Hello,

We sell low-priced household goods online and want our own robot vacuum cleaner: a simple round one that wanders over hard floors, and turns away by itself from whatever it bumps into. It is for small flats, and for buyers who won't pay for an app or a map. We plan 200,000 a year and need a works cost of about 9 US dollars, packed.

It must go under furniture with 75 mm of clearance and between chair legs 300 mm apart, and weigh no more than 750 g. It should take up dust, hair, sand and crumbs, and reach along skirting boards. It should run for 2 hours on a charge and be full again within 4 hours from the adapter we already buy: 5 V, 0.5 A, with a 5.5 x 2.1 mm plug. Buyers must be able to change the battery at home with a screwdriver.

The dust space must hold at least 0.15 litre before anything falls back out, and be emptied without tools and without turning the machine over. Our padded wiping cloth, 7 mm thick with a loop-pile back, must attach underneath. Our buyers also like a violet glow on the floor at the rear of the machine. It is decoration, and we make no claim for it.

People will lean on it: allow for a hand pressing down with 150 N. It travels by parcel in a thin carton, standing on its underside, so the drive must arrive clean and undamaged. It has to pass IEC 60335 for household appliances.

We have a moulding and assembly plant with its own toolroom. Within an hour's drive there are firms for castings, springs, turned and sintered parts, rubber, textiles, sheet metal, circuit boards, foam, wire and fasteners, and dealers in stock motors and batteries.

Regards

## Design

**What the brief asks of the machine**

Height, price and running time press hardest. At 9 dollars there is no room for obstacle sensors, a processor or spare motors. Two hours on a small battery means an average of under 3 W for driving, sweeping and suction together. The severe load is not the machine's weight, about 6 N, but the 150 N hand, which may come down right over the front wheels.

**Turning away without a computer**

The usual way is two driven wheels, a bumper with switches and a controller to reverse them. With the fan that makes three motors, plus a board with software. Instead, one motor drives a two-wheel turret that can swivel without end. A vertical shaft on the swivel axis turns the axle through a 2:1 bevel pair, so the turret always feels twice the axle's torque.

Running free, the motor's rated torque leaves 6 mN m at the axle, so 12 mN m tries to turn the turret. What holds it is tyre scrub, 2.5 N x 0.8 x 13.6 mm = 27 mN m, and a little collar friction. When the body is blocked, the axle torque can rise to wheel slip, 2.5 N x 0.8 x 11 mm = 22 mN m. That puts 44 mN m into the swivel, and the turret turns until the wheels find a free way. The window between 12 and 44 rests on estimated friction, so it needs testing on real floors.

Two idler wheels at the rear, 143 mm apart and 140 mm behind the turret, complete the stance. No wire crosses the swivel.

**One motor for wheels and brushes**

A stock 130 motor gives 0.6 mN m at 8,000 rpm and 3 mN m stalled. A crown gear and three spur stages, each 3:1, followed by the bevel pair, make 40.5:1. The axle turns at 198 rpm, and 22 mm tyres give 0.23 m/s.

The same gearbox drives two side brushes through round belts. Gears would have to bridge 74 mm on each side; a belt does it in one piece and slips if a brush jams. Each brush takes about 5 mN m at 140 rpm. Both together cost the motor 10 / 57 / 0.55 = 0.32 mN m, over half its rating. The axle is left with (0.6 - 0.32) x 40.5 x 0.55 = 6 mN m rated and about 60 mN m at stall. The wheels therefore slip before the motor stalls.

Gears are moulded in acetal and PA6. Steel shafts run in greased moulded bores, because ball bearings don't fit the price. The shafts are cold-headed with steps, which gives every gear pressed on them a shoulder without turning. The axle is 3 mm in its bearings and 2.5 mm in the wheels. With 75 N on each wheel, 75 N x 3.0 mm / 1.53 mm³ = 147 MPa at the step, about half the yield of headed C10C.

**Getting dust off the floor and keeping it**

A driven roller brush would need more power and height, so the side brushes sweep dirt to a narrow suction mouth. Its front lip stands 4.5 mm over the floor at the middle and its rear lip 2 mm. A soft TPE scraper follows behind.

A flat 300-size motor turns a 56 mm impeller at 9,000 rpm. A rim speed of 26 m/s suggests roughly 400 Pa with the mouth shut. We expect about 1.5 l/s, so the mouth narrows to a riser of 2.2 cm², where the air moves at 1,500 / 2.2 = 680 cm/s, near 7 m/s.

The bin sits above the fan, within reach from the top. A flat bin wholly above it would hold only about 0.11 litre below the inlet's lip. The floor therefore steps down in front of the fan and beside it, which brings 0.17 litre under the lip and 0.24 in all. The inlet rises in a chimney under a rubber flap, so dust stays in when the fan stops. An upright felt sleeve gives 18 cm² of filter; a flat disc over the 34 mm fan inlet would give 9.

**Battery, charging and light**

A pouch cell is flatter but not safe for a buyer to handle. Two cells in series can't be charged from 5 V without a converter. One 18650 cell of 1,800 mAh lies across the rear behind a door with a single screw, between a plain contact and a sprung one, and a ribbon pulls it out. The bay takes cells of 65 to 68 mm.

The board has a linear charger and a cell protector. A diode and an over-voltage switch guard against a wrong adapter, and each motor has its own resettable fuse. A cell below 2.9 V, or a plug in the socket, cuts the loads. Six violet LEDs on a small board shine through the underside.

**Shell, cloth and carton**

Base and upper shell are ABS mouldings 254 mm across with 2 mm walls, joined by six screws. The underside runs 7.2 mm over the floor, and two patches of hook tape hold the cloth's loop back. A PP cap closes the turret opening for the journey. It reaches 0.8 mm below the tyres, so its flange, rather than the wheels, bears most of the front's weight on the carton. The buyer pulls it off.

**How the rest is made**

At 200,000 a year every plastic piece of our own is moulded; the brush hubs are then drilled for their tufts. Seals, flap and filter strip are die-cut, the cell contacts are stamped and the cell spring is coiled. A board maker supplies the two circuit boards. Motors, cell, belts, pins, tufts, hook tape and screws are bought.

**Assembly and service**

The drive unit is built and closed first, then screwed to the base over the front well. Brush shafts go in from below, pulleys and belts from above, followed by lamps, fan and main board. The leads of motors and lamps lie on the base between pegs, and the cell's lead runs over its bay. All plug in while the base is open, so the upper shell lifts right off. The bin drops in under a top cover with four snap hooks. Brushes, hook tape and cap go on last, from below; the brushes pull off their shafts for cleaning.

**Check against the brief**

- Height: met, 65 mm against 75 mm.
- Width: met, 254 mm; the flexible tufts sweep 262 mm, against 300 mm between chair legs.
- Mass: estimated at 625 to 665 g against 750 g; to be weighed.
- Running time: met on paper. 6.66 Wh / 2.8 W = 2.4 h, before losses at the cut-off. A cell of 1,500 mAh would give only 5.55 Wh / 2.8 W = 1.98 h, and one of 1,600 mAh 5.92 Wh / 2.8 W = 2.1 h, which the cut-off and drop sensors could use up. Over two hours the 1,800 mAh cell can spare 6.66 / 2 - 2.8 = 0.5 W for both; to be tested.
- Charging: the socket fits the 5.5 x 2.1 mm plug. 1.8 Ah / 0.5 A = 3.6 h plus the slow end of the charge; to be tested against 4 h. If that end takes too long, the cell has to shrink toward 1,600 mAh and 3.2 h, and the running time toward 2.1 h.
- Dust space: met, 0.17 litre below the lip against 0.15.
- Emptying without tools or turning over, battery change with a screwdriver: met; cover and bin lift out by hand, and one screw holds the door.
- Violet glow: met on a charged cell, 4.2 V against about 3.2 V for the LEDs; it fades as the cell runs down, and has to be judged near 2.9 V.
- Dirt pick-up: to be tested. 7 m/s should lift sand and crumbs, but is marginal for rice. The mouth's lower end has 4.2 cm² and only 1,500 / 4.2 = 357 cm/s, so coarse sand may call for a narrower mouth. Hair winding round brushes and axle belongs in the test.
- Skirting boards: the tufts reach past the body; to be tested.
- Turning away from obstacles: to be tested.
- Wiping cloth: it attaches, with 6.9 mm under the tape's back for its 7 mm, but the rated drive force is only 6 mN m / 11 mm = 0.6 N, so its drag is to be tested.
- Hand load: the axle holds if both wheels share it, but a hand over one doubles the stress to 294 MPa, close to yield, so its ends must be thicker or of harder steel; shell, gearbox, turret and idlers are to be tested.
- Parcel journey and IEC 60335: to be tested. The tyres touch the cap's 0.8 mm floor; if drops harm the drive, the cap must be deeper.
- Works cost: not costed; pieces, assembly and packing have yet to be priced against 9 dollars. The single drive motor, the lack of a processor, the moulded bearings and the headed shafts serve it; the larger cell counts against it, and so will drop sensors.

Known weak spots: it can't detect stairs, so the buyer must block them off. That isn't enough, as it could fall on someone. This need is missed: before release it needs drop sensors round the rim that stop the drive motor at an edge, and the model doesn't have them. Still to be worked out are places where the sweeping tufts don't blind them, a circuit that stops the motor without a processor, and the stopping distance. The turret's axis is only 45 mm behind the front edge, so at 230 mm/s there is less than 45 / 230 = 0.2 s to halt. The sensors also add cost, draw current and have to be tried on black floors, which can look like a drop. The plastic bearings and the belts will wear; the brief sets no life, so one has to be agreed and proven in an endurance run.

design.py (build123d, millimetres) builds the pieces and their assembly, and ends with product, the parts list, where each made piece names the folder of its shop programs. Its other words: bodies: what moves as one, the first standing still; joins: how the copies of a body hold; joints: a tree, each at 0 in the pose drawn; after: joints that move first; holds_by: the pair that keeps a setting, or hand, or load; lifted: off the floor for this move; stops: copies that meet at the end of a range; couples: gears, screws, belts and cables; rolls: how it runs on the floor; springs: their two ends; cables: drawn only; order: each copy with the way it comes from, and how far; show: about six seconds of the product at work; comes_out: pulls right out; along: threaded on before the wire is fixed; bends: pressed aside as the other moves; in_place: wound, tied or threaded where it sits; limbs: a latch, tab or flap that bends as part of its piece; yearly: how many are made in a year; spec: the ratings, loads, sizes and flows of such a product; turn: leaves its place by turning; drives: what moves each axis; tools: tool points with their payload. Part 1 of 3:

FILE: design.py
"""Round bump-and-go robot vacuum cleaner. Its front points to -y, its left side to +x."""

import math

from build123d import *


def polar(radius, angle, about=(0, 0)):
    return about[0] + radius * math.cos(math.radians(angle)), about[1] + radius * math.sin(math.radians(angle))


def both(x, y):
    """A place on the left side and its twin on the right."""
    return [(x, y), (-x, y)]


# ---------------------------------------------------------------- sizes

# Mouldings and their tapping screws
WALL, THIN = 2, 1.6
DRAFT, RIB_DRAFT = 1, 0.5
LEAD_IN = 0.3
BIG, BIG_LENGTH, BIG_PILOT, BIG_CLEAR, BIG_BOSS = 2.6, 10, 2.1, 2.9, 5.6
SMALL, SMALL_LENGTH, SMALL_PILOT, SMALL_CLEAR, SMALL_BOSS = 2, 6, 1.6, 2.3, 4.6
SHAFT, SHAFT_PRESS, SHAFT_RUN = 2, 1.95, 2.15  # steel shafts and pins, and their moulded bores
JOURNAL, JOURNAL_PRESS, JOURNAL_RUN = 3, 2.95, 3.15  # the thick part of a stepped shaft, likewise

# Body
BODY_R, FLAT_R = 127, 109
ROLL_R, ROLL_ANGLE, RIM_R = 30, 23.5, 9.3  # the underside rolls up into the rim in two arcs
UNDER, SEAM, DECK, TOP = 8, 34, 64, 65  # heights of underside, seam, shell and top cover
FLOOR = UNDER + WALL
SIDE_DRAFT, SHOULDER_R, LAP, LIP = 1.5, 14, 2, 1.15
WELL_CIRCLE, WELL_D = 232, 6
WELLS = [polar(WELL_CIRCLE / 2, 60 * k) for k in range(6)]
POST_TOP = 44
RIB_ANGLES = [a for a in range(0, 360, 15) if a % 60 and abs(a - 90) > 10]
GATE = (0, -12)
PATCH, PATCHES, PATCH_SINK = (25, 31), both(64, -13.5), 0.4
GRILLE_W, GRILLE_Z, GRILLE_SLOTS, GRILLE_PITCH = 48, 20, 11, 3.8
COVER_D, HOOK_R, HOOK_ANGLES, HOOK_W, HOOK_Z = 170, 81, (0, 90, 180, 270), 8, 52
COVER_SEAT = TOP - WALL
HOOK_BARB, CAP_BARB, BARB_LEAD = 0.8, 0.55, 2.8  # snap catches: how far they stand out, and their length
NAIL_NOTCHES = both(*polar(COVER_D / 2 + 1, 60))

# Front well and cap
TURRET = (0, -82)
OPENING_D, CAP_D, CAP_FLANGE, CAP_TAB = 45, 41, 1.2, 14
CAP_WALL, THROAT_D, LEDGE_Z, WELL_R, TONGUE_W = 0.8, 42.4, 17, 22, 8
RUN_Z = CAP_WALL  # the level that tyres and idlers all run on; the cap reaches under it, to the floor

# Suction mouth and scraper
MOUTH_W, MOUTH_REAR, MOUTH_END, MOUTH_APEX = 61, -45, -52.5, -56
MOUTH_WALL, MOUTH_TOP, MOUTH_FLANGE = 1.3, 19, 1.5  # heights
MOUTH_LOW, FRONT_LIP = RUN_Z + 2, RUN_Z + 4.5  # the front lip stands high, so that crumbs pass under it
RISER_W, RISER_APEX = 47, -53.3  # the mouth narrows to a riser of 2.2 cm2, where 1.5 l/s make 7 m/s
SLIT, SLIT_Y, BLADE, BLADE_LOW = (73, 2.8), -41, 1.9, RUN_Z + 1.5  # clamped, and with the robot on its wheels, the blade runs about 1 mm over the floor
CLAMP, CLAMP_Y, CLAMP_Z = (76, 14), -37.6, 15
CLAMP_SCREWS = [(x, -34) for x in (-31, 0, 31)]

# Idlers
IDLERS, IDLER_D, IDLER_W, IDLER_WELL, IDLER_PIN = both(71.5, 58), 26, 7, (13, 29.6), 20
IDLER_Z = RUN_Z + IDLER_D / 2
PIN_WINDOW, PIN_CATCH, PIN_GAP = (2.4, 2.6), IDLER_Z - 0.6, 1.7

# Battery bay, for one 18650 cell of 65 to 68, flat or button top
DOOR, DOOR_Y, PANEL = (77, 31), 64, (40, 25)
DOOR_SCREW, DOOR_TAB, NAIL_GAP, DOOR_SINK = (0, 85), 11, 3, 0.6
DOOR_TONGUES, DOOR_TONGUE_W, DOOR_REACH, DOOR_PLAY = (-24, 24), 8, 1.8, 0.2
CELL_D, CELL_L, CELL_Z, BAY_W, BAY_TOP = 18.4, 65, 19.8, 20, 29.6
RIBBON_ROOM, THERMISTOR, BEAD = (20, 30), (-22, DOOR_Y), (3, 4)
CONTACT, CONTACT_T, CONTACT_TAB, CONTACT_EYE, CONTACT_FOLD = (22, 17), 0.4, (3.5, 7), 1.5, 0.5
PIP_D, PIP_H, PIP_AT = 3, 1, (0, CELL_Z - BAY_TOP)  # on the contact
SPRING_D, SPRING_WIRE, SPRING_COILS, SPRING_FITTED, SPRING_FREE = 7, 0.7, 4, 9, 12
RIBBON_W, RIBBON_T = 8, 0.2
CONTACT_X = (PIP_H + CELL_L + SPRING_FITTED) / 2
CELL_X = SPRING_FITTED - CONTACT_X
BAY_END, BEAD_Z = CONTACT_X + CONTACT_T, CELL_Z + CELL_D / 2 + 0.3

# Lamps
LAMP_Y, LAMP_PITCH, LAMP_Z = 104, 15, 12.4
LAMP_XS = [LAMP_PITCH * (k - 2.5) for k in range(6)]
BOARD_T, BOARD_CORNER, LED_PITCH, LEAD_HOLE = 1.6, 1.5, 2.54, 1
LAMP_BOARD, LAMP_BOARD_Y, LAMP_BOARD_Z = (88, 12), 102, 14
LAMP_HOLES, LAMP_HOLE_D, LAMP_PADS = both(15, 0), 2.2, [(-41.5, -3), (-38, -3)]  # on the board

# Side brushes
BRUSHES, BRUSH_TURNS = both(76, -67), (44, 6)
RECESS_D, HUB_D, DISH_D, BRUSH_SHAFT = 43, 28, (23, 18), 3
TUFTS, TUFT_D, TUFT_REACH, TUFT_FAN = 6, 2.4, 55, 11
FILAMENTS, FILAMENT_D = 18, 0.4
RECESS_TOP, HUB_Z, HUB_H, TUFT_Z, TUFT_SLOPE, TUFT_DEPTH = 18, 4, 13.5, 3.7, 15, 5
TUFT_DROOP = (TUFT_REACH - HUB_D / 2) * math.tan(math.radians(TUFT_SLOPE)) - HUB_Z - TUFT_Z + RUN_Z  # free tips hang 4 mm under the wheels' level
HUB_FLATS, HUB_SOCKET, HUB_PLAY, HUB_BOSS, HUB_SLIT = 2.3, (1.8, 4), 0.15, (5.7, 11.9), 2.1  # two flats drive the hub
HUB_BARB_Z, HUB_RAMPS, GROOVE_D, GROOVE_W = 10.7, (0.45, 0.9), 2.4, 1.4  # its split boss snaps into a groove, and comes off with 10 to 20 N
TOWER_TOP, TOWER_BORE, BRUSH_COLLAR, BLIND_END = 43.7, 6.6, (5, 0.9), 1
BUSH_L, BUSH_FLANGE, BUSH_PRESS = 3, (9, 0.8), 0.09
BELT_D, BELT_Z, SMALL_PULLEY, BIG_PULLEY = 1.4, 47.5, 9, 19  # pitch diameters
PULLEY_Z = TOWER_TOP + BUSH_FLANGE[1]
PULLEY_TOP = 2 * BELT_Z - PULLEY_Z
BRUSH_FOOT, BRUSH_COLLAR_Z = HUB_Z + HUB_SOCKET[0], HUB_Z + HUB_BOSS[1] + 0.1
BRUSH_FLATS_L, GROOVE_Z = HUB_SOCKET[1] - HUB_SOCKET[0] + 0.4, HUB_BARB_Z - HUB_SOCKET[0] - 0.4

# Gears: 3 x 3 x 3 x 3 to the vertical shaft, 1 : 2 to the axle, 40.5 : 1 in all
MODULE, PRESSURE, BACKLASH, SHIFT = 0.5, math.radians(20), 0.08, 0.3
MOTOR_TEETH, CROWN_TEETH, PINION_TEETH, WHEEL_TEETH, BELT_TEETH = 10, 30, 12, 36, 24
BEVEL_MODULE, BEVEL_WHEEL_TEETH, BEVEL_PINION_TEETH, BEVEL_FACE = 0.6, 24, 12, (5.4, 7.7)
PINION_W, WHEEL_W, GEAR_HUB, OUTPUT_HUB, MOTOR_PINION_W = 3.6, 2.5, 4.6, 8, 4.5
CENTRES = MODULE * (PINION_TEETH + WHEEL_TEETH) / 2

# Gearbox, about the swivel axis
TAKE_OFF, IDLE, CROWN = polar(CENTRES, -60), polar(CENTRES, -120), (20, 0)
REDUCTION = polar(CENTRES, math.degrees(math.atan2(-TAKE_OFF[1], CROWN[0] - TAKE_OFF[0]) - math.acos(math.dist(TAKE_OFF, CROWN) / 2 / CENTRES)), TAKE_OFF)
CASE_Z, SPLIT, CASE_ROOF, GEAR_ROOM = 25, 35.3, 40.3, 10.25
OUTPUT_Z, TAKE_OFF_Z, REDUCTION_Z, CROWN_Z, BELT_GEAR_Z = 27.8, 27.4, 30.7, 34, 42.2
STUD_D, STUD_TOP = 4, 49.7
MOUNTS = [(0, -25.5), (-22, 13), (45, 16.5)]
CASE_SCREWS = [((-14, 7), (0, 0)), ((36, -15.8), (36, 0)), ((56, 15.8), (56, 0))]  # each with the way its rib points
MOTOR, MOTOR_X, MOTOR_NOSE, MOTOR_TAIL, MOTOR_TAGS = (20.1, 15.1, 25), 34.5, 6.15, 10, both(6.5, 3.5)  # 130 frame
CRADLE = MOTOR[1] / 2 + 0.05  # from the motor's axis to the ribs under it and the roof over it
MOTOR_REACH, GEAR_PIN, SHAFT_FOOT, TAKE_OFF_FOOT, NECK_TOP = 9.4, 16, 2.6, 23.6, 25.4
GATE_ROOM = 0.6  # over the hub of each compound gear, for the vestige of its gate
REDUCTION_LIFT, PAD_D, PAD_REACH, BOSS_TAPER = 0.3, 2.5, 4.5, 11  # a pad ends the reduction gear's lift; the take-off shaft's boss tapers clear of its teeth
COMPOUND_H, CROWN_SLEEVE, CROWN_BACK = CASE_ROOF - GATE_ROOM - REDUCTION_Z, 4, 5.8

# Turret
TYRE_D, TYRE_W, RIM_D, TRACK, TREADS = 22, 4.8, 17, 32, 24
AXLE_Z = RUN_Z + TYRE_D / 2
TURRET_R, TURRET_W, TURRET_H, NECK_D, COLLAR_D = 18, 20, 9, 7, 18
TURRET_SCREWS, TURRET_PLATE = [(0, -12.6), (0, 12.6)], 1.5
BEVEL_BACK, WHEEL_X, AXLE_END, AXLE_COLLAR = TURRET_H - THIN - 0.2, TURRET_W / 2 + 0.3, 2.5, (4, 1)

# Headed shafts, step by step as (diameter, length); None is a cone. Each gear is pressed up to a shoulder, each wheel and pulley to the end of a blind bore
VERTICAL_SHAFT = [(SHAFT, BEVEL_BACK - SHAFT_FOOT), (JOURNAL, OUTPUT_Z - AXLE_Z - BEVEL_BACK), (SHAFT, CASE_ROOF + THIN + 0.5 - OUTPUT_Z)]
TAKE_OFF_SHAFT = [(SHAFT, TAKE_OFF_Z + COMPOUND_H - TAKE_OFF_FOOT), (JOURNAL, BELT_GEAR_Z - TAKE_OFF_Z - COMPOUND_H), (SHAFT, BELT_Z + 2 - BELT_GEAR_Z)]
WHEEL_SEAT = [(AXLE_END, TRACK / 2 - BLIND_END - WHEEL_X - LEAD_IN), (None, LEAD_IN)]
AXLE = [*WHEEL_SEAT, (JOURNAL, WHEEL_X - BEVEL_FACE[0]), AXLE_COLLAR, (JOURNAL, WHEEL_X + BEVEL_FACE[0] - AXLE_COLLAR[1]), *WHEEL_SEAT[::-1]]
BRUSH_STEPS = [(BRUSH_SHAFT, BRUSH_COLLAR_Z - BRUSH_FOOT), BRUSH_COLLAR, (BRUSH_SHAFT, PULLEY_TOP - BLIND_END - BRUSH_COLLAR_Z - BRUSH_COLLAR[1])]

# Fan
FAN, IMPELLER_D, BLADES, INLET_D = (17, 9), 56, 14, 34
SCROLL_START, SCROLL_ARCS = (59, 9), [(40, -90), (37, -90), (34, -90), (32, -44), (2.4, 134)]
DUCT_IN, DUCT_OUT, DUCT_W, DUCT_END = (78, 112), (86, 116), 42, 122.6  # where each wall bends
SCROLL_Z, SCROLL_TOP, FAN_WALL, INLET_Z, IMPELLER_Z = 18.5, 32, 1.5, 36, 21
FAN_POSTS = [((-12, 34), 315), ((-11, -24), 45), ((51.5, -23), 135), ((17, 85), 62)]  # each with the way its ear points
FAN_MOTOR, FAN_MOTOR_Z, FAN_REACH, FAN_SEAT, FAN_SCREWS = (24.4, 12.3), 23.8, 8, 2, both(8, 0)  # 300 frame
INLET_CONE, BLADE_GAP = (21, 27), 1  # radii between which the cover falls to the scroll; the blades follow it

# Dust bin: deep in front of the fan and beside it; 0.24 litre, 0.17 of it under the lip of its chimney
BIN, BIN_Y, BIN_R, BIN_WALL = (108, 106), -5, 8, 1.5
BIN_LOW, BIN_SHELF, BIN_STEP, BIN_SIDE, BIN_RIM, CHIMNEY_TOP = 21.7, 38.7, -35, -22, 60, 53
FLAP, FLAP_T, FLAP_Y, FLAP_ROOT, FLAP_LIFT = (49, 12), 0.3, -50, -52.2, 50
LATCH_W, LATCH_T, LATCH_Z, LATCH_BARB, THUMB_TAB = 10, 1.3, 52.5, 0.75, (5.5, 20)
SCOOPS, SCOOP_D, SKIRT_Z = both(60, BIN_Y), 26, 47.8
FILTER_D, FILTER_H, FILTER_T, FILTER_SEAT, FILTER_FINS, FRAME_T = 46, 19.5, 1, 3, 8, 1.4
FILTER_Z = BIN_SHELF + BIN_WALL
SEAL_W, FOAM_T = 4, 4  # soft EPDM sealing foam of 4 kPa; squeezed to 2.7, both seals lift the bin with 3 N

# Main board and its parts, about the board's middle
MAIN_BOARD, MAIN_BOARD_AT, MAIN_HOLES, MAIN_HOLE_D, MAIN_RESTS = (38, 84), (-91, 0, 35), [(2, -36), (2, 36)], 2.7, [(-14, -6), (13, -3)]
SWITCH, INDICATOR, JACK = (-9, -16), (-9, 1), (-9, 16)
SWITCH_PINS, JACK_PINS, POWER_HOLE = both(4, 0), [*both(3, 0), (0, -3.8)], 1.4  # the jack's third pin is its break contact
SOCKETS, CELL_SOCKET, SOCKET_PITCH = [(13, y) for y in (-32, -21, 14)], (13, 28), 2.5  # JST XH: drive, fan and lamps on two pins; cell and thermistor on four
BOARD_TOP, JACK_H, PLUG_TOP, INDICATOR_SPACER = MAIN_BOARD_AT[2] + BOARD_T, 15.5, 9.8, 22
BUTTON_D, BUTTON_Z, BUTTON_TRAVEL, PLUNGER_D, PLUNGER_GRIP = 14, BOARD_TOP + 11.8, 2.5, 3, 5.8
GUIDE_Z, JACK_WELL_Z = BUTTON_Z + 1.7, BOARD_TOP + JACK_H + 0.5
WIRE_D, BEND, PEG, PEG_X = 1.3, 5, (5, 1.6), -58  # each pair of pegs pinches a pair of wires
PEGS = [*((PEG_X, y) for _, y in SOCKETS), (10, -14), (-22, 7)]


def on_board(place):
    return MAIN_BOARD_AT[0] + place[0], MAIN_BOARD_AT[1] + place[1]


def on_gearbox(place):
    return TURRET[0] + place[0], TURRET[1] + place[1]


# ---------------------------------------------------------------- features that recur


def oblong(width, depth, radius=0, at=(0, 0)):
    with BuildSketch() as sketch:
        with Locations(at):
            RectangleRounded(width, depth, radius) if radius else Rectangle(width, depth)
    return sketch.sketch


def between(x0, x1, y0, y1, radius=0):
    return oblong(x1 - x0, y1 - y0, radius, ((x0 + x1) / 2, (y0 + y1) / 2))


def disc(d, at=(0, 0)):
    with BuildSketch() as sketch:
        with Locations(at):
            Circle(d / 2)
    return sketch.sketch


def bar(start, end, width):
    """A round-ended strip between two points."""
    with BuildSketch() as sketch:
        SlotCenterPoint((Vector(start) + Vector(end)) / 2, end, width)
    return sketch.sketch


def outline(points, plane=Plane.XY):
    """A polygon; a third number rounds that corner."""
    corners = [p[:2] for p in points]
    clockwise = sum(a[0] * b[1] - a[1] * b[0] for a, b in zip(corners, corners[1:] + corners[:1])) < 0
    with BuildSketch(plane) as sketch:
        Polygon(*(corners[::-1] if clockwise else corners), align=None)
        for x, y, radius in (p for p in points if len(p) == 3):
            fillet(sketch.vertices().sort_by_distance((x, y))[0], radius)
    return sketch.sketch


def drawn(sketch, z0, z1, draft=0, mode=Mode.ADD):
    """Extrudes a sketch up or down from z0 to z1; it narrows on the way by its draft."""
    solid = extrude(sketch, abs(z1 - z0), dir=(0, 0, 1), taper=draft, mode=Mode.PRIVATE)
    add(Pos(0, 0, z0) * (solid if z1 > z0 else solid.mirror(Plane.XY)), mode=mode)


def turned(points, mode=Mode.ADD):
    """Revolves an outline of (radius, height) about z."""
    add(revolve(outline(points, Plane.XZ), Axis.Z, mode=Mode.PRIVATE), mode=mode)


def post(d, z0, z1, draft=RIB_DRAFT, mode=Mode.ADD):
    """A round boss or core, d across at z0, that narrows toward z1."""
    turned([(0, z0), (d / 2, z0), (d / 2 - abs(z1 - z0) * math.tan(math.radians(draft)), z1), (0, z1)], mode)


def cross(length, width, z0, z1, draft):
    """Two ribs at right angles."""
    for size in ((length, width), (width, length)):
        drawn(oblong(*size), z0, z1, draft)


def hole(d, mouth, end, draft=0):
    """A cored hole with a lead-in at its mouth; straight where it grips or bears."""
    lead, taper = math.copysign(LEAD_IN, end - mouth), abs(end - mouth) * math.tan(math.radians(draft))
    turned([(0, mouth), (d / 2 + LEAD_IN, mouth), (d / 2, mouth + lead), (d / 2 - taper, end), (0, end)], Mode.SUBTRACT)


def pilot(d, mouth, end):
    """A drafted hole for a tapping screw, d across where the thread grips."""
    hole(d + 0.05, mouth, end, RIB_DRAFT)


def barb(face, out, ledge, way):
    """A catch past a ledge: a gentle lead-in, and a back of 45 degrees that a hand can pull over it."""
    return [(face, ledge - way * 0.1), (face + out, ledge + way * (out - 0.1)), (face + out, ledge + way * (out + 0.35)), (face - 0.2, ledge + way * BARB_LEAD)]


def seat(d, x0, x1, z):
    """A round seat along x."""
    with Locations(((x0 + x1) / 2, 0, z)):
        Cylinder(d / 2, x1 - x0, rotation=(0, 90, 0), mode=Mode.SUBTRACT)


# ---------------------------------------------------------------- base


def bowl(inset, top):
    """Half section of underside and rim, inset from the skin."""
    with BuildSketch(Plane.XZ) as sketch:
        with BuildLine():
            flat = Line((0, UNDER + inset), (FLAT_R, UNDER + inset))
            roll = JernArc(flat @ 1, (1, 0), ROLL_R - inset, ROLL_ANGLE)
            rim = JernArc(roll @ 1, roll % 1, RIM_R - inset, 90 - SIDE_DRAFT - ROLL_ANGLE)
            side = Line(rim @ 1, (BODY_R - inset + (top - SEAM) * math.tan(math.radians(SIDE_DRAFT)), top))
            Polyline(side @ 1, (0, top), flat @ 0)
        make_face()
    return sketch.sketch


def rim_wall():
    """The base's floor and rim, with the rebate for the shell's lip."""
    rebate = outline([(0, SEAM - LAP), (BODY_R - LIP, SEAM - LAP), (BODY_R - LIP, SEAM + 1), (0, SEAM + 1)], Plane.XZ)
    return bowl(0, SEAM) - bowl(WALL, SEAM + 1) - rebate


def mouth_plan(grow, width=MOUTH_W, apex=MOUTH_APEX):
    """The suction slot: straight at the rear, arched at the front."""
    x, rear, end = width / 2 + grow, MOUTH_REAR + grow, MOUTH_END - grow
    with BuildSketch() as sketch:
        with BuildLine():
            ThreePointArc((-x, end), (0, apex - grow), (x, end))
            Polyline((x, end), (x, rear), (-x, rear), (-x, end))
        make_face()
        fillet(sketch.vertices(), 2.2 + grow)
    return sketch.sketch


def riser_plan(grow):
    """The passage from the top of the mouth up through the bin."""
    return mouth_plan(grow - MOUTH_WALL, RISER_W, RISER_APEX)


def idler_dome(grow):
    """The room of an idler wheel: barrel-ended in plan, round above the pin."""
    x, y = IDLER_WELL[0] / 2 + grow, IDLER_WELL[1] / 2 + grow
    with BuildPart() as dome:
        with BuildSketch(mode=Mode.PRIVATE) as plan:
            with BuildLine():
                for side in (1, -1):
                    ThreePointArc((side * x, side * (y - 1.6)), (0, side * y), (-side * x, side * (y - 1.6)))
                    Line((side * x, 1.6 - y), (side * x, y - 1.6))
            make_face()
            fillet(plan.vertices(), 1.8 + grow)
        drawn(plan.sketch, UNDER + grow / 2, IDLER_Z + y + 2, DRAFT)
        vault = disc(2 * y + 0.6, (0, IDLER_Z)) + between(-y - 0.3, y + 0.3, 0, IDLER_Z)
        extrude(Plane.YZ * vault, x + 1, both=True, mode=Mode.INTERSECT)
    return dome.part


def door_plan(grow, nail_gap=0):
    """The battery door with its screw tab."""
    tab = bar((0, DOOR_Y), (0, DOOR_SCREW[1] + nail_gap), DOOR_TAB + 2 * grow)
    with BuildSketch() as sketch:
        add(oblong(DOOR[0] + 2 * grow, DOOR[1] + 2 * grow, 3 + grow, (0, DOOR_Y)) + tab)
        fillet(sketch.vertices().filter_by(lambda v: abs(v.X) < DOOR_TAB and v.Y < DOOR_SCREW[1] - 1), 1)
    return sketch.sketch


def pin_windows():
    """Over each end of an idler pin: the window that leaves two lips standing in the slot."""
    return [(x + side * (IDLER_PIN / 2 + 0.6 - PIN_WINDOW[0] / 2), y) for x, y in IDLERS for side in (1, -1)]


def make_base():
    root, door_front = UNDER + 1, DOOR_Y - DOOR[1] / 2
    with BuildPart() as base:
        # Screw posts and rim ribs
        with PolarLocations(WELL_CIRCLE / 2, 6):
            post(WELL_D + 3.6, root, POST_TOP)
            drawn(between(3.6, 12, -0.7, 0.7), root, SEAM - LAP - 1, RIB_DRAFT)
        with Locations(*[Rot(0, 0, a) for a in RIB_ANGLES]):
            drawn(between(BODY_R - 5.5, BODY_R, -0.7, 0.7), root, SEAM - LAP - 1, RIB_DRAFT)
        # Brush domes and towers
        with Locations(*BRUSHES):
            post(RECESS_D + 2 * WALL, root, RECESS_TOP + WALL, DRAFT)
            post(TOWER_BORE + 4, RECESS_TOP, TOWER_TOP, DRAFT)
        revolve(bowl(WALL / 2, TOP), Axis.Z, mode=Mode.INTERSECT)
        revolve(rim_wall(), Axis.Z)
        # Turret well, the posts of gearbox, fan, clamp and both boards, and the wire pegs
        with Locations(TURRET):
            post(2 * (WELL_R + THIN) + 0.3, root, CASE_Z)
        with Locations(*map(on_gearbox, MOUNTS)):
            post(BIG_BOSS + 0.3, root, CASE_Z)
        with Locations(*[place for place, _ in FAN_POSTS]):
            post(BIG_BOSS + 0.3, root, SCROLL_TOP - FAN_WALL)
        with Locations(*CLAMP_SCREWS):
            post(SMALL_BOSS, root, CLAMP_Z)
        lamp_posts = [(x, y + LAMP_BOARD_Y) for x, y in LAMP_HOLES]
        with Locations(*lamp_posts):
            post(SMALL_BOSS, root, LAMP_BOARD_Z)
        with Locations(*map(on_board, MAIN_HOLES)):
            post(BIG_BOSS + 0.4, root, MAIN_BOARD_AT[2])
        with Locations(*map(on_board, MAIN_RESTS)):
            cross(7, THIN, root, MAIN_BOARD_AT[2], RIB_DRAFT)
        with Locations(*[(x, y + side * (WIRE_D + PEG[1] / 2 - 0.1)) for x, y in PEGS for side in (1, -1)]):
            drawn(oblong(*PEG), root, FLOOR + 4, DRAFT)
        # Idler domes and battery bay
        with Locations(*IDLERS):
            add(idler_dome(THIN))
            drawn(oblong(IDLER_PIN + 4.6, SHAFT + 3.4, 1), root, IDLER_Z + 2.8, DRAFT)
        drawn(door_plan(WALL, NAIL_GAP), root, FLOOR + WALL)
        bay = oblong(2 * (BAY_END + THIN) + 0.4, BAY_W + 2 * THIN, 0, (0, DOOR_Y))
        ends = [oblong(2 * THIN + 1.4, CONTACT[0] + 2 * THIN + 0.4, 0, (x, DOOR_Y)) for x in (BAY_END - 0.4, 0.4 - BAY_END)]
        for block in (bay, *ends, oblong(RIBBON_ROOM[0] + 2 * THIN, RIBBON_ROOM[1] + 2 * THIN, 0, (0, DOOR_Y))):
            drawn(block, root, BAY_TOP + THIN, RIB_DRAFT)
        with Locations(DOOR_SCREW):
            post(SMALL_BOSS, FLOOR, FLOOR + 7)

        # Screw wells
        with Locations(*WELLS):
            post(WELL_D, UNDER, POST_TOP - WALL, mode=Mode.SUBTRACT)
            hole(BIG_CLEAR, POST_TOP - WALL, POST_TOP)
        # Brush recesses, and a seat for a bush at each end of the tower
        with Locations(*BRUSHES):
            post(RECESS_D, UNDER, RECESS_TOP, DRAFT, Mode.SUBTRACT)
            for mouth, end in ((RECESS_TOP, RECESS_TOP + BUSH_L), (TOWER_TOP, TOWER_TOP - BUSH_L)):
                hole(TOWER_BORE, mouth, end)
                post(TOWER_BORE, end, SEAM, mode=Mode.SUBTRACT)
        # Turret opening: a seat for the cap's flange, and a ledge for its tongues
        with Locations(TURRET):
            step = UNDER + CAP_FLANGE
            turned([(0, UNDER), (OPENING_D / 2 + 0.4, UNDER), (OPENING_D / 2, UNDER + 0.4), (OPENING_D / 2, step), (THROAT_D / 2 + 0.1, step), (THROAT_D / 2, LEDGE_Z),
                    (WELL_R - 0.1, LEDGE_Z), (WELL_R, CASE_Z), (0, CASE_Z)], Mode.SUBTRACT)
        with Locations(*map(on_gearbox, MOUNTS)):
            pilot(BIG_PILOT, CASE_Z, FLOOR)
        with Locations(on_gearbox(MOUNTS[0])):
            post(4, UNDER, UNDER + 1, 10, Mode.SUBTRACT)
            post(1.4, UNDER, FLOOR, 0, Mode.SUBTRACT)
        with Locations(*[place for place, _ in FAN_POSTS]):
            pilot(BIG_PILOT, SCROLL_TOP - FAN_WALL, FLOOR)
        with Locations(*CLAMP_SCREWS):
            pilot(SMALL_PILOT, CLAMP_Z, FLOOR - 0.5)
        with Locations(*lamp_posts):
            pilot(SMALL_PILOT, LAMP_BOARD_Z, FLOOR - 1)
        with Locations(*map(on_board, MAIN_HOLES)):
            pilot(BIG_PILOT, MAIN_BOARD_AT[2], FLOOR)
        # Suction slot, scraper slit, lamp holes, patch seats and the dimple round the gate
        drawn(mouth_plan(0), UNDER, FLOOR, mode=Mode.SUBTRACT)
        drawn(oblong(*SLIT, 0.8, (0, SLIT_Y)), UNDER, FLOOR, mode=Mode.SUBTRACT)
        with Locations(*[(x, LAMP_Y) for x in LAMP_XS]):
            post(3.2, UNDER, FLOOR + 0.5, 0, Mode.SUBTRACT)
        with Locations(*PATCHES):
            drawn(oblong(PATCH[0] + 0.8, PATCH[1] + 0.8, 0.5), UNDER, UNDER + PATCH_SINK, mode=Mode.SUBTRACT)
        with Locations(GATE):
            turned([(1.7, UNDER), (3.8, UNDER), (2.2, UNDER + 0.5)], Mode.SUBTRACT)
        # Idler wells and pin slots
        with Locations(*IDLERS):
            add(idler_dome(0), mode=Mode.SUBTRACT)
            half = SHAFT / 2 + 0.05
            slot = outline([(-half - 0.2, UNDER), (half + 0.2, UNDER), (half, IDLER_Z + SHAFT / 2), (-half, IDLER_Z + SHAFT / 2)], Plane.YZ)
            add(extrude(slot, IDLER_PIN / 2 + 0.6, both=True, mode=Mode.PRIVATE), mode=Mode.SUBTRACT)
        catch = outline([(1.4, IDLER_Z - 3.4), (PIN_GAP / 2, IDLER_Z - 1.1), (PIN_GAP / 2, PIN_CATCH), (1.4, PIN_CATCH)], Plane.YZ)
        with Locations(*pin_windows()):
            drawn(oblong(*PIN_WINDOW), PIN_CATCH, IDLER_Z + 3, mode=Mode.SUBTRACT)
            with PolarLocations(0, 2):
                add(extrude(catch, PIN_WINDOW[0] / 2, both=True, mode=Mode.PRIVATE))
        # Door seat; behind it the cell's bay with room for the pull ribbon, contact grooves, thermistor hole and tongue windows
        drawn(door_plan(0.3, NAIL_GAP), UNDER, FLOOR, mode=Mode.SUBTRACT)
        grooves = [oblong(1.4, CONTACT[0] + 0.3, 0, (x, DOOR_Y)) for x in (BAY_END - 0.5, 0.5 - BAY_END)]
        for room in (oblong(2 * BAY_END + 0.4, BAY_W, 0, (0, DOOR_Y)), *grooves, oblong(*RIBBON_ROOM, 0, (0, DOOR_Y))):
            drawn(room, FLOOR, BAY_TOP, RIB_DRAFT, Mode.SUBTRACT)
        with Locations(THERMISTOR):
            hole(BEAD[0] + 0.2, BAY_TOP + THIN, BAY_TOP)
        for x in (BAY_END - 0.7, 0.7 - BAY_END):
            drawn(oblong(1.4, CONTACT_TAB[0] + 0.5, 0, (x, DOOR_Y)), BAY_TOP, BAY_TOP + THIN, mode=Mode.SUBTRACT)
        for x in DOOR_TONGUES:
            drawn(oblong(DOOR_TONGUE_W + 0.8, 6, 0, (x, door_front)), FLOOR, FLOOR + WALL, mode=Mode.SUBTRACT)
        with Locations(DOOR_SCREW):
            pilot(SMALL_PILOT, FLOOR, FLOOR + 5.6)
        # Notch for the exhaust grille
        add(grille_notch(0.15), mode=Mode.SUBTRACT)
    return base.part


def grille_notch(grow):
    x, low = GRILLE_W / 2 + grow, GRILLE_Z
    with BuildPart() as notch:
        extrude(outline([(-x + 0.4, low, 2), (x - 0.4, low, 2), (x, SEAM), (-x, SEAM)], Plane.XZ.offset(8 - BODY_R)), 12, dir=(0, 1, 0))
    return notch.part


def make_exhaust_grille():
    with BuildPart() as grille:
        revolve(rim_wall(), Axis.Z)
        add(grille_notch(0), mode=Mode.INTERSECT)
        # The flange stands behind the rim, and the duct's end behind the flange
        inner = DUCT_END + 0.3
        flange = revolve(bowl(WALL + 0.1, SEAM - LAP - 0.2) - outline([(0, 0), (inner, 0), (inner, SEAM), (0, SEAM)], Plane.XZ), Axis.Z, mode=Mode.PRIVATE)
        web = revolve(outline([(inner + 0.5, GRILLE_Z), (BODY_R - 1.5, GRILLE_Z), (BODY_R - 1.5, SEAM - LAP - 0.2), (inner + 0.5, SEAM - LAP - 0.2)], Plane.XZ), Axis.Z, mode=Mode.PRIVATE)
        window = extrude(Plane.XZ * between(-GRILLE_W / 2 - 3, GRILLE_W / 2 + 3, GRILLE_Z, SEAM), -BODY_R, mode=Mode.PRIVATE)
        add([flange & window, web & grille_notch(0)])
        with BuildSketch(Plane.XZ.offset(-BODY_R - 1)):
            with Locations((0, (GRILLE_Z + SEAM - LAP) / 2)):
                with GridLocations(GRILLE_PITCH, 0, GRILLE_SLOTS, 1):
                    SlotOverall(9, 2.3, rotation=90)
        extrude(amount=10, taper=DRAFT, mode=Mode.SUBTRACT)
    return grille.part


def make_front_cap():
    r, step = CAP_D / 2, UNDER + CAP_FLANGE
    with BuildPart() as cap:
        turned([(0, 0), (r - 0.1, 0, 1.2), (r + 0.1, UNDER), (OPENING_D / 2 - 0.4, UNDER), (OPENING_D / 2 - 0.4, step), (r - CAP_WALL + 0.1, step), (r - CAP_WALL - 0.1, CAP_WALL, 0.4), (0, CAP_WALL)])
        # Thumb tab between two ribs
        thumb = (disc(OPENING_D + 1) - disc(CAP_D - 1)) & between(-CAP_TAB / 2 - 0.5, CAP_TAB / 2 + 0.5, -OPENING_D, 0)
        drawn(thumb, UNDER - 1.2, UNDER)
        for x in (-CAP_TAB / 2, CAP_TAB / 2):
            drawn(thumb & between(x - 0.5, x + 0.5, -OPENING_D, 0), UNDER - 1.2, UNDER - 3.5)
        # Two tongues catch over the ledge of the well
        back, face = THROAT_D / 2 - 1.2, THROAT_D / 2 - 0.1
        tongue = outline([(back - 0.05, step), (face, step), *barb(face, CAP_BARB, LEDGE_Z, 1), (back + 0.1, LEDGE_Z + BARB_LEAD)], Plane.XZ)
        ring = revolve(tongue, Axis.Z, mode=Mode.PRIVATE)
        add(ring & extrude(Pos(0, 0, step) * oblong(TONGUE_W, 2 * OPENING_D), LEDGE_Z, taper=DRAFT, mode=Mode.PRIVATE))
    return cap.part


def make_battery_door():
    """Its outer face at z = 0."""
    front = DOOR_Y - DOOR[1] / 2
    tip, under = front - DOOR_REACH, WALL + DOOR_PLAY
    with BuildPart() as door:
        drawn(door_plan(0), 0, WALL)
        chamfer(door.edges().group_by(Axis.Z)[0], LEAD_IN)
        drawn(oblong(*PANEL, 2, (0, DOOR_Y)), 0, 0.3, 30, Mode.SUBTRACT)
        with Locations(DOOR_SCREW):
            post(5.8, 0, DOOR_SINK, 10, Mode.SUBTRACT)
            hole(SMALL_CLEAR, DOOR_SINK, WALL)
        # Tongues, and two saddles for the cell
        for x in DOOR_TONGUES:
            tongue = outline([(tip, under), (front, under), (front, WALL), (front + 2, WALL), (front + 0.7, under + 1.3), (tip + 0.6, under + 1.3), (tip, under + 0.7)], Plane.YZ.offset(x))
            extrude(tongue, DOOR_TONGUE_W / 2, both=True)
            drawn(oblong(1.2, 13, 0, (x, DOOR_Y)), WALL, WALL + 2.5)
        with Locations((0, DOOR_Y)):
            seat(CELL_D + 0.1, -DOOR[0] / 2, DOOR[0] / 2, CELL_Z - UNDER)
    return door.part


def make_suction_mouth():
    flange_top, slope = FLOOR + MOUTH_FLANGE, (FRONT_LIP - MOUTH_LOW) / (MOUTH_REAR - MOUTH_APEX)
    with BuildPart() as mouth:
        drawn(mouth_plan(1.6), FLOOR, flange_top)
        drawn(mouth_plan(-0.15), FLOOR, MOUTH_LOW, DRAFT)
        # Over the flange it is a funnel, in which the air gains speed
        loft([Pos(0, 0, flange_top) * mouth_plan(-0.05), Pos(0, 0, MOUTH_TOP) * riser_plan(MOUTH_WALL - 0.2)], ruled=True)
        passage = [(MOUTH_LOW, mouth_plan(-MOUTH_WALL)), (FLOOR + 0.5, mouth_plan(-MOUTH_WALL - 0.1)), (MOUTH_TOP, riser_plan(-0.2))]
        loft([Pos(0, 0, z) * plan for z, plan in passage], ruled=True, mode=Mode.SUBTRACT)
        # The lip rises toward the front
        lip = outline([(MOUTH_REAR, MOUTH_LOW), (MOUTH_APEX - 1, FRONT_LIP + slope), (MOUTH_APEX - 1, MOUTH_LOW)], Plane.YZ)
        extrude(lip, MOUTH_W, both=True, mode=Mode.SUBTRACT)
    return mouth.part


def make_scraper():
    """The underside of its head at z = 0."""
    with BuildPart() as scraper:
        drawn(oblong(SLIT[0] - 0.8, BLADE, 0.5), 0, BLADE_LOW - FLOOR, DRAFT)
        drawn(oblong(SLIT[0] + 2, 5.4, 1, (0, 0.7)), 0, MOUTH_FLANGE + 0.25)  # the clamp squeezes the head
    return scraper.part


def make_scraper_clamp():
    """The underside of its plate at z = 0."""
    low = FLOOR + MOUTH_FLANGE - CLAMP_Z
    with BuildPart() as clamp:
        drawn(oblong(*CLAMP, 2, (0, CLAMP_Y)), 0, 1.5)
        for y in (CLAMP_Y - CLAMP[1] / 2 + 0.7, SLIT_Y):
            drawn(oblong(CLAMP[0] - 5, 1.3, 0, (0, y)), 0, low, RIB_DRAFT)
        with Locations(*CLAMP_SCREWS):
            turned([(SMALL_BOSS / 2 + 0.1, 0), (SMALL_BOSS / 2 + 1.05, 0), (SMALL_BOSS / 2 + 1.05, -1.2), (SMALL_BOSS / 2 + 0.1, -1.2)])
            hole(SMALL_CLEAR, 1.5, 0)
    return clamp.part


def make_hook_patch():
    """Hook tape for a padded mop cloth 7 mm thick: a woven back with plain edges and rows of hooks. The adhesive face is at z = 0."""
    with BuildPart() as patch:
        drawn(oblong(*PATCH), 0, -0.7)
        with BuildSketch(Plane.XY.offset(-0.7)):
            with GridLocations(2.6, 1.7, 8, 17):
                Rectangle(2, 0.7)
        extrude(amount=-0.8)
    return patch.part


def make_idler_wheel():
    r, w, hub = IDLER_D / 2, IDLER_W / 2, IDLER_WELL[0] / 2 - 0.5
    with BuildPart() as wheel:
        with BuildSketch(Plane.XZ):
            with BuildLine():
                ThreePointArc((r - 0.7, -w), (r, 0), (r - 0.7, w))
                half = [(r - 0.7, w), (r - 2.2, w), (r - 2.4, 0.9), (2.7, 0.9), (2.4, hub), (SHAFT_RUN / 2 + LEAD_IN, hub), (SHAFT_RUN / 2, hub - LEAD_IN)]
                Polyline(*half, *[(x, -z) for x, z in reversed(half)])
            make_face()
        revolve(axis=Axis.Z)
    return wheel.part


# ---------------------------------------------------------------- upper shell


def bin_plan(grow):
    return oblong(BIN[0] + 2 * grow, BIN[1] + 2 * grow, BIN_R + grow, (0, BIN_Y))


def make_upper_shell():
    lean, roof, pan = (DECK - SEAM) * math.tan(math.radians(SIDE_DRAFT)), DECK - WALL, COVER_D / 2 + 0.7
    hooks = [Rot(0, 0, a) for a in HOOK_ANGLES]
    with BuildPart() as shell:
        turned([(0, COVER_SEAT), (pan, COVER_SEAT), (pan, DECK), (BODY_R - lean, DECK, SHOULDER_R), (BODY_R, SEAM), (BODY_R - LIP - 0.15, SEAM), (BODY_R - LIP - 0.35, SEAM - LAP + 0.2),
                (BODY_R - 2 * LIP - 0.2, SEAM - LAP + 0.2), (BODY_R - WALL - lean, roof, SHOULDER_R - WALL), (pan + WALL + 1, roof), (pan + 1, COVER_SEAT - WALL), (0, COVER_SEAT - WALL)])
        # Bosses for the six screws
        with Locations(*WELLS):
            post(BIG_BOSS + 0.3, roof + 0.3, POST_TOP)
            pilot(BIG_PILOT, POST_TOP, roof - 0.3)
        # Bin pocket with a ledge, a skirt and two finger scoops
        drawn(bin_plan(3.4), COVER_SEAT - 1, BIN_RIM - THIN, DRAFT)
        drawn(bin_plan(2), BIN_RIM, SKIRT_Z, DRAFT)
        with Locations(*SCOOPS):
            post(SCOOP_D + 2 * THIN, COVER_SEAT - 1, SKIRT_Z, 12)
            post(SCOOP_D, COVER_SEAT, SKIRT_Z + THIN, 12, Mode.SUBTRACT)
        drawn(bin_plan(1.8), COVER_SEAT, BIN_RIM, DRAFT, Mode.SUBTRACT)
        drawn(bin_plan(0.4), BIN_RIM, SKIRT_Z - 1, DRAFT, Mode.SUBTRACT)
        # Sleeves for the cover's hooks, and two notches for the finger that lifts it
        with Locations(*hooks):
            drawn(between(HOOK_R - 4.2, HOOK_R + 1.6, -HOOK_W / 2 - 1.8, HOOK_W / 2 + 1.8, 1), COVER_SEAT - 1, HOOK_Z, RIB_DRAFT)
            drawn(between(HOOK_R - 2.7, HOOK_R + 0.15, -HOOK_W / 2 - 0.4, HOOK_W / 2 + 0.4), COVER_SEAT, HOOK_Z, RIB_DRAFT, Mode.SUBTRACT)
        with Locations(*NAIL_NOTCHES):
            post(23, COVER_SEAT - 0.5, DECK - 5, 30)
            post(20, DECK, DECK - 3, 30, Mode.SUBTRACT)
        # Button guide, indicator window and the well for the charging plug
        with Locations(on_board(SWITCH)):
            post(BUTTON_D + 4, roof, GUIDE_Z)
            post(BUTTON_D + 0.9, DECK, GUIDE_Z, mode=Mode.SUBTRACT)
        with Locations(on_board(INDICATOR)):
            hole(3.6, roof, DECK)
        with Locations(on_board(JACK)):
            post(14.8, roof, JACK_WELL_Z)
            hole(12, DECK, JACK_WELL_Z, RIB_DRAFT)
    return shell.part


def make_top_cover():
    """Its underside at z = 0."""
    catch = HOOK_Z - COVER_SEAT
    with BuildPart() as cover:
        turned([(0, 0), (COVER_D / 2, 0), (COVER_D / 2 - 0.1, WALL, 1), (0, WALL)])
        hook = outline([(HOOK_R - 1.3, 0), (HOOK_R, 0), *barb(HOOK_R, HOOK_BARB, catch, -1), (HOOK_R - 1.1, catch - BARB_LEAD)], Plane.XZ)
        sides = outline([(-HOOK_W / 2, 0), (HOOK_W / 2, 0), (HOOK_W / 2 - 0.2, catch - 3), (0.2 - HOOK_W / 2, catch - 3)], Plane.YZ)
        with Locations(*[Rot(0, 0, a) for a in HOOK_ANGLES]):
            add(extrude(hook, HOOK_W, both=True, mode=Mode.PRIVATE) & extrude(sides, COVER_D, both=True, mode=Mode.PRIVATE))
    return cover.part


def make_power_button():
    """It rests on the switch's plunger, captive under the shell's guide; the underside of its flange at z = 0."""
    r, top = BUTTON_D / 2, TOP - BUTTON_Z
    with BuildPart() as button:
        turned([(0, top), (r - 0.1, top, 1), (r + 0.1, 1.2), (r + 1.3, 1.2), (r + 1.3, 0), (r - 1.2, 0), (r - 1.4, top - 1.4), (2.8, top - 1.4), (2.6, 0), (0, 0)])
        hole(PLUNGER_D + 0.3, 0, PLUNGER_GRIP, RIB_DRAFT)
        post(PLUNGER_D - 0.8, PLUNGER_GRIP, top - 1.4, mode=Mode.SUBTRACT)
    return button.part


# ---------------------------------------------------------------- dust bin


def shelf_plan(grow):
    """Where the bin's floor steps up over the fan."""
    return between(BIN_SIDE - grow, BIN[0], BIN_STEP - grow, BIN[1], BIN_R + grow)


def make_bin():
    front, side, half = BIN_Y - BIN[1] / 2, BIN[0] / 2, RISER_W / 2
    with BuildPart() as room:
        drawn(bin_plan(-BIN_WALL), BIN_RIM + BIN_WALL, BIN_LOW + BIN_WALL, DRAFT)
        drawn(shelf_plan(BIN_WALL), BIN_LOW, FILTER_Z, DRAFT, Mode.SUBTRACT)
    with BuildPart() as dust_bin:
        drawn(bin_plan(0), BIN_RIM, BIN_LOW, DRAFT)
        drawn(shelf_plan(0), BIN_LOW, BIN_SHELF, DRAFT, Mode.SUBTRACT)
        drawn(bin_plan(BIN_WALL), BIN_RIM, BIN_RIM + BIN_WALL)
        # The lid's latches catch under two pads
        with Locations(*both(side, BIN_Y)):
            drawn(oblong(2 * BIN_WALL, LATCH_W + 1), BIN_RIM, LATCH_Z, RIB_DRAFT)
        add(room.part, mode=Mode.SUBTRACT)
        # The inlet rises in a chimney; the front wall steps in there, and leaves a ledge for the flap
        drawn(between(-half - 0.3, half + 0.3, front + 1.2, MOUTH_REAR + 0.3), BIN_LOW + 1, CHIMNEY_TOP, RIB_DRAFT)
        drawn(between(MOUTH_WALL - half, half - MOUTH_WALL, front - 1, RISER_APEX), BIN_LOW, CHIMNEY_TOP - BIN_WALL, RIB_DRAFT, Mode.SUBTRACT)
        drawn(riser_plan(0), BIN_LOW, CHIMNEY_TOP, RIB_DRAFT, Mode.SUBTRACT)
        # The outlet, in a collar that the filter is stretched over
        with Locations(FAN):
            post(FILTER_D + 0.5, FILTER_Z, FILTER_Z + FILTER_SEAT, 3)
            post(FILTER_D - 2.4, FILTER_Z + FILTER_SEAT, FILTER_Z, DRAFT, Mode.SUBTRACT)
            post(INLET_D, BIN_SHELF, FILTER_Z, 0, Mode.SUBTRACT)
    return dust_bin.part


def make_inlet_flap():
    """It lies shut on the chimney, stuck down along its front edge; 50 Pa of suction lift it."""
    with BuildPart() as flap:
        drawn(oblong(*FLAP, 1), 0, FLAP_T)
    return flap.part


def latch_face():
    """The inner face of the lid's latch on the right side, and the height of its catch under the lid."""
    return -BIN[0] / 2 - BIN_WALL - 0.1, LATCH_Z - BIN_RIM - BIN_WALL


def latch_window():
    """The window over a barb, about the middle of the lid."""
    face, _ = latch_face()
    return between(face - 0.1, face + 1.1, -LATCH_W / 2, LATCH_W / 2)


def make_bin_lid():
    """The face that lies on the bin at z = 0. Some 7 N under a thumb tab open its latch."""
    (face, catch), (reach, width) = latch_face(), THUMB_TAB
    with BuildPart() as lid:
        drawn(bin_plan(BIN_WALL) + oblong(BIN[0] + 2 * (BIN_WALL + reach), width, 3, (0, BIN_Y)), 0, BIN_WALL)
        drawn(bin_plan(-BIN_WALL - 0.15), 0, -3, 2)
        drawn(bin_plan(-BIN_WALL - 1.4), -3, 0, DRAFT, Mode.SUBTRACT)
        latch = outline([(face - LATCH_T - 0.15, 0), (face - 0.1, 0), *barb(face, LATCH_BARB, catch, -1), (face - LATCH_T, catch - BARB_LEAD)], Plane.XZ)
        sides = outline([(-LATCH_W / 2, 0), (LATCH_W / 2, 0), (LATCH_W / 2 - 0.2, catch - 3), (0.2 - LATCH_W / 2, catch - 3)], Plane.YZ)
        with Locations(*[Location((0, BIN_Y, 0), turn) for turn in (0, 180)]):
            add(extrude(latch, LATCH_W, both=True, mode=Mode.PRIVATE) & extrude(sides, BIN[0], both=True, mode=Mode.PRIVATE))
            drawn(latch_window(), 0, BIN_WALL, mode=Mode.SUBTRACT)
    return lid.part

def make_filter_frame():
    """A cap on fins, which stand inside the bin's collar at z = 0 and keep the filter round."""
    r, top = FILTER_D / 2 - 0.02, FILTER_H + FRAME_T
    with BuildPart() as frame:
        turned([(0, top), (r + 2.5, top), (r + 2.5, FILTER_H), (r, FILTER_H), (r, FILTER_H - 2.5), (r - 1.3, FILTER_H - 2.5), (r - 1.4, FILTER_H), (0, FILTER_H)])
        fin = outline([(r - 6, FILTER_H), (r - 0.1, FILTER_H), (r - 0.3, FILTER_SEAT + 0.3), (r - 1.4, FILTER_SEAT + 0.3), (r - 1.7, 0), (r - 4, 0)], Plane.XZ)
        sides = outline([(-0.75, FILTER_H), (0.75, FILTER_H), (0.55, 0), (-0.55, 0)], Plane.YZ)
        with PolarLocations(0, FILTER_FINS):
            add(extrude(fin, 1, both=True, mode=Mode.PRIVATE) & extrude(sides, FILTER_D, both=True, mode=Mode.PRIVATE))
    return frame.part


def make_filter():
    """An upright sleeve of 18 cm2, so that dust drops off it."""
    with BuildPart() as sleeve:
        drawn(disc(FILTER_D + 2 * FILTER_T) - disc(FILTER_D), 0, FILTER_H)
    return sleeve.part


def make_mouth_seal():
    with BuildPart() as seal:
        drawn(riser_plan(SEAL_W) - riser_plan(0), 0, FOAM_T)
    return seal.part


def make_fan_seal():
    with BuildPart() as seal:
        drawn(disc(INLET_D + 2 * SEAL_W) - disc(INLET_D), 0, FOAM_T)
    return seal.part


# ---------------------------------------------------------------- fan


def scroll_plan(grow):
    """The air space of scroll and duct; it runs on past the duct's end."""
    with BuildSketch() as sketch:
        with BuildLine():
            at, way = SCROLL_START, (0, -1)
            for radius, angle in SCROLL_ARCS:
                arc = JernArc(at, way, radius, angle)
                at, way = arc @ 1, arc % 1
            far = BODY_R + 5
            FilletPolyline(at, (at.X, DUCT_IN[0]), (-DUCT_W / 2, DUCT_IN[1]), (-DUCT_W / 2, far), radius=5)
            Line((-DUCT_W / 2, far), (DUCT_W / 2, far))
            FilletPolyline((DUCT_W / 2, far), (DUCT_W / 2, DUCT_OUT[1]), (SCROLL_START[0], DUCT_OUT[0]), SCROLL_START, radius=8)
        make_face()
        if grow:
            offset(amount=grow)
    return Face(sketch.face().outer_wire())


def fan_ears():
    return [bar(place, polar(1.5, way, place), 7) + bar(polar(1.5, way, place), polar(4, way, place), 7) - scroll_plan(0.5) for place, way in FAN_POSTS]


def scroll_skin():
    with BuildPart() as skin:
        drawn(scroll_plan(FAN_WALL), SCROLL_TOP, SCROLL_Z, DRAFT)
        post(2 * DUCT_END, SCROLL_TOP, SCROLL_Z, DRAFT, Mode.INTERSECT)
    return skin.part


def make_fan_housing():
    with BuildPart() as housing:
        add(scroll_skin())
        for ear in fan_ears():
            drawn(ear, SCROLL_TOP - FAN_WALL, SCROLL_TOP)
        drawn(scroll_plan(0), SCROLL_TOP, SCROLL_Z + FAN_WALL, DRAFT, Mode.SUBTRACT)
        with Locations(*[place for place, _ in FAN_POSTS]):
            hole(BIG_CLEAR, SCROLL_TOP, SCROLL_TOP - FAN_WALL)
        # The motor is screwed into a cup from below
        with Locations(FAN):
            post(FAN_MOTOR[0] + 0.6 + 2 * FAN_WALL, SCROLL_Z + 1, FAN_MOTOR_Z + FAN_SEAT, DRAFT)
            post(FAN_MOTOR[0] + 0.6, SCROLL_Z, FAN_MOTOR_Z, DRAFT, Mode.SUBTRACT)
            hole(6.4, FAN_MOTOR_Z, FAN_MOTOR_Z + FAN_SEAT)
            with Locations(*FAN_SCREWS):
                post(SMALL_CLEAR, FAN_MOTOR_Z, FAN_MOTOR_Z + FAN_SEAT, 0, Mode.SUBTRACT)
    return housing.part


def make_fan_cover():
    r, top, (land, foot) = INLET_D / 2, SCROLL_TOP + FAN_WALL, INLET_CONE
    with BuildPart() as cover:
        drawn((scroll_plan(FAN_WALL) & disc(2 * DUCT_END)) + fan_ears(), SCROLL_TOP, top)
        drawn((scroll_plan(-0.15) - scroll_plan(-1.25)) & disc(2 * DUCT_END - 6), SCROLL_TOP, SCROLL_TOP - 1)
        with Locations(*[place for place, _ in FAN_POSTS]):
            hole(BIG_CLEAR, top, SCROLL_TOP)
        # Raised inlet with a swirl grille
        with BuildSketch(mode=Mode.PRIVATE) as swirl:
            with PolarLocations(0, 8):
                SlotArc(Edge.make_three_point_arc(polar(3, 0), polar(10, 38), polar(r + 1, 55)), 1.2)
            Circle(4.5)
        with Locations(FAN):
            turned([(0, top), (foot + 0.3, top), (land + 0.3, INLET_Z), (0, INLET_Z)])
            turned([(0, SCROLL_TOP), (foot, SCROLL_TOP), (land, INLET_Z - FAN_WALL), (0, INLET_Z - FAN_WALL)], Mode.SUBTRACT)
            drawn(disc(INLET_D) - swirl.sketch, INLET_Z - FAN_WALL, INLET_Z, mode=Mode.SUBTRACT)
    return cover.part


def make_impeller():
    """The underside of its disc at z = 0. It turns counter-clockwise, seen from above."""
    r, cup = IMPELLER_D / 2, FAN_MOTOR[0] / 2 + 2.9
    high, low = (z - BLADE_GAP - IMPELLER_Z for z in (INLET_Z - FAN_WALL, SCROLL_TOP))
    shaft_end = FAN_MOTOR_Z + FAN_REACH - IMPELLER_Z  # it is pressed on until the shaft meets the end of its bore
    with BuildPart() as impeller:
        turned([(r, 0), (r, 1.2), (cup + 1.2, 1.2), (cup + 1, 8.4, 2), (2.9, 8.4), (2.8, shaft_end + BLIND_END, 0.8), (0, shaft_end + BLIND_END), (0, 5.4), (2.8, 5.4), (2.9, 7.2), (cup - 0.2, 7.2, 0.8), (cup, 0)])
        hole(SHAFT_PRESS, 5.4, shaft_end)
        with BuildSketch(mode=Mode.PRIVATE) as blade:
            with BuildLine():
                back = ThreePointArc(polar(18.2, -0.3), polar(22.8, -11.2), polar(r - 1.3, -28))
                front = ThreePointArc(polar(r - 0.1, -26.5), polar(23.8, -9), polar(19, 3))
                Line(back @ 1, front @ 0)
                Line(front @ 1, back @ 0)
            make_face()
        with PolarLocations(0, BLADES):
            drawn(blade.sketch, 1.2, high, DRAFT)
        turned([(INLET_CONE[0], high), (INLET_CONE[1], low), (r, low), (r, high + 1), (INLET_CONE[0], high + 1)], Mode.SUBTRACT)
    return impeller.part


# ---------------------------------------------------------------- gears


def involute(angle):
    return math.tan(angle) - angle


def tooth_thickness(module, shift):
    return module * (math.pi / 2 + 2 * shift * math.tan(PRESSURE)) - BACKLASH / 2


def half_tooth(teeth, shift, radius):
    """Half the angle that a spur tooth fills at a radius."""
    base = MODULE * teeth / 2 * math.cos(PRESSURE)
    return tooth_thickness(MODULE, shift) / (MODULE * teeth) + involute(PRESSURE) - involute(math.acos(min(base / radius, 1)))


def toothed(teeth, root, flank):
    """A gear's outline, with a tooth on +x, from three (radius, half angle) points of a flank."""
    edges, pitch = [], 360 / teeth
    for middle in (k * pitch for k in range(teeth)):
        up, down = ([polar(r, middle + side * math.degrees(a)) for r, a in flank] for side in (-1, 1))
        foot = math.degrees(flank[0][1])
        start, end, following = (polar(root, middle + a) for a in (-foot, foot, pitch - foot))
        if flank[0][0] > root + 1e-6:
            edges += [Edge.make_line(start, up[0]), Edge.make_line(down[0], end)]
        edges += [Edge.make_three_point_arc(*up), Edge.make_line(up[2], down[2]), Edge.make_three_point_arc(*down[::-1]), Edge.make_line(end, following)]
    face = Face(Wire(edges))
    return face if face.normal_at().Z > 0 else -face


def spur(teeth, shift):
    r = MODULE * (teeth / 2 + shift)
    root, tip = r - 1.25 * MODULE, r + MODULE
    low = max(root, MODULE * teeth / 2 * math.cos(PRESSURE))
    return toothed(teeth, root, [(x, half_tooth(teeth, shift, x)) for x in (low, low + 0.4 * (tip - low), tip)])


def bevel_flank(teeth, mate, shift):
    """The root's cone angle, and three (cone angle, half angle) points of a spherical involute."""
    cone, distance = math.atan2(teeth, mate), BEVEL_MODULE * math.hypot(teeth, mate) / 2
    base = math.asin(math.sin(cone) * math.cos(PRESSURE))
    root, tip = (cone + math.atan(BEVEL_MODULE * (shift + k) / distance) for k in (-1.25, 1))

    def unrolled(angle):
        arc = math.acos(min(math.cos(angle) / math.cos(base), 1))
        return arc / math.sin(base) - math.atan(math.tan(arc) / math.sin(base))

    low, half = max(root, base), tooth_thickness(BEVEL_MODULE, shift) / (BEVEL_MODULE * teeth) + unrolled(cone)
    return root, [(a, half - unrolled(a)) for a in (low, low + 0.4 * (tip - low), tip)]


def meshed(turn, at, teeth, other_at, other_teeth):
    """How far a spur gear is turned to mesh with its neighbour."""
    way = math.degrees(math.atan2(other_at[1] - at[1], other_at[0] - at[0]))
    return way + 180 + 180 / other_teeth - (turn - way) * teeth / other_teeth


def make_motor_pinion():
    """It is pressed on flush with the end of the motor's shaft."""
    with BuildPart() as pinion:
        drawn(spur(MOTOR_TEETH, SHIFT), 0, MOTOR_PINION_W)
        hole(SHAFT_PRESS, MOTOR_PINION_W, 0)
    return pinion.part


def make_crown_gear():
    """A long sleeve, a pinion, and a disc with face teeth that point down. The tooth force holds its flat back up against a boss of the cover."""
    axis, r = SPLIT - CROWN_Z, MODULE * CROWN_TEETH / 2
    tip, root = (axis + MODULE * (MOTOR_TEETH / 2 + SHIFT + k) for k in (-0.9, 1.3))
    with BuildPart() as crown:
        post(GEAR_HUB, 0, -CROWN_SLEEVE, DRAFT)
        drawn(spur(PINION_TEETH, SHIFT), 0, root)
        turned([(0, root), (r + 1.3, root), (r + 1.3, CROWN_BACK), (0, CROWN_BACK)])
        sections = []
        for x in (r - 0.1, r + 1.1):  # each section is the rack that rolls on the motor's pinion there
            rolling = x * MOTOR_TEETH / CROWN_TEETH
            slope = math.tan(math.acos(r * math.cos(PRESSURE) / x))
            half = rolling * (math.pi / MOTOR_TEETH - half_tooth(MOTOR_TEETH, SHIFT, rolling)) - BACKLASH / 2
            low, high = (half + (z - axis - rolling) * slope for z in (tip, root))
            sections.append(outline([(-low, tip), (low, tip), (high, root), (-high, root)], Plane.YZ.offset(x)))
        tooth = loft(sections, ruled=True, mode=Mode.PRIVATE)
        with PolarLocations(0, CROWN_TEETH):
            add(tooth)
        hole(SHAFT_RUN, -CROWN_SLEEVE, CROWN_BACK)
    return crown.part


def compound_gear(bore):
    with BuildPart() as gear:
        drawn(spur(PINION_TEETH, SHIFT), 0, PINION_W)
        drawn(spur(WHEEL_TEETH, -SHIFT), PINION_W, PINION_W + WHEEL_W)
        post(GEAR_HUB, PINION_W + WHEEL_W, COMPOUND_H, DRAFT)
        hole(bore, 0, COMPOUND_H)
    return gear.part


def make_reduction_gear():
    return compound_gear(SHAFT_RUN)


def make_take_off_gear():
    return compound_gear(SHAFT_PRESS)


def make_output_gear():
    with BuildPart() as gear:
        drawn(spur(WHEEL_TEETH, -SHIFT), 0, WHEEL_W)
        post(GEAR_HUB, WHEEL_W, OUTPUT_HUB, DRAFT)
        hole(SHAFT_PRESS, 0, OUTPUT_HUB)
    return gear.part
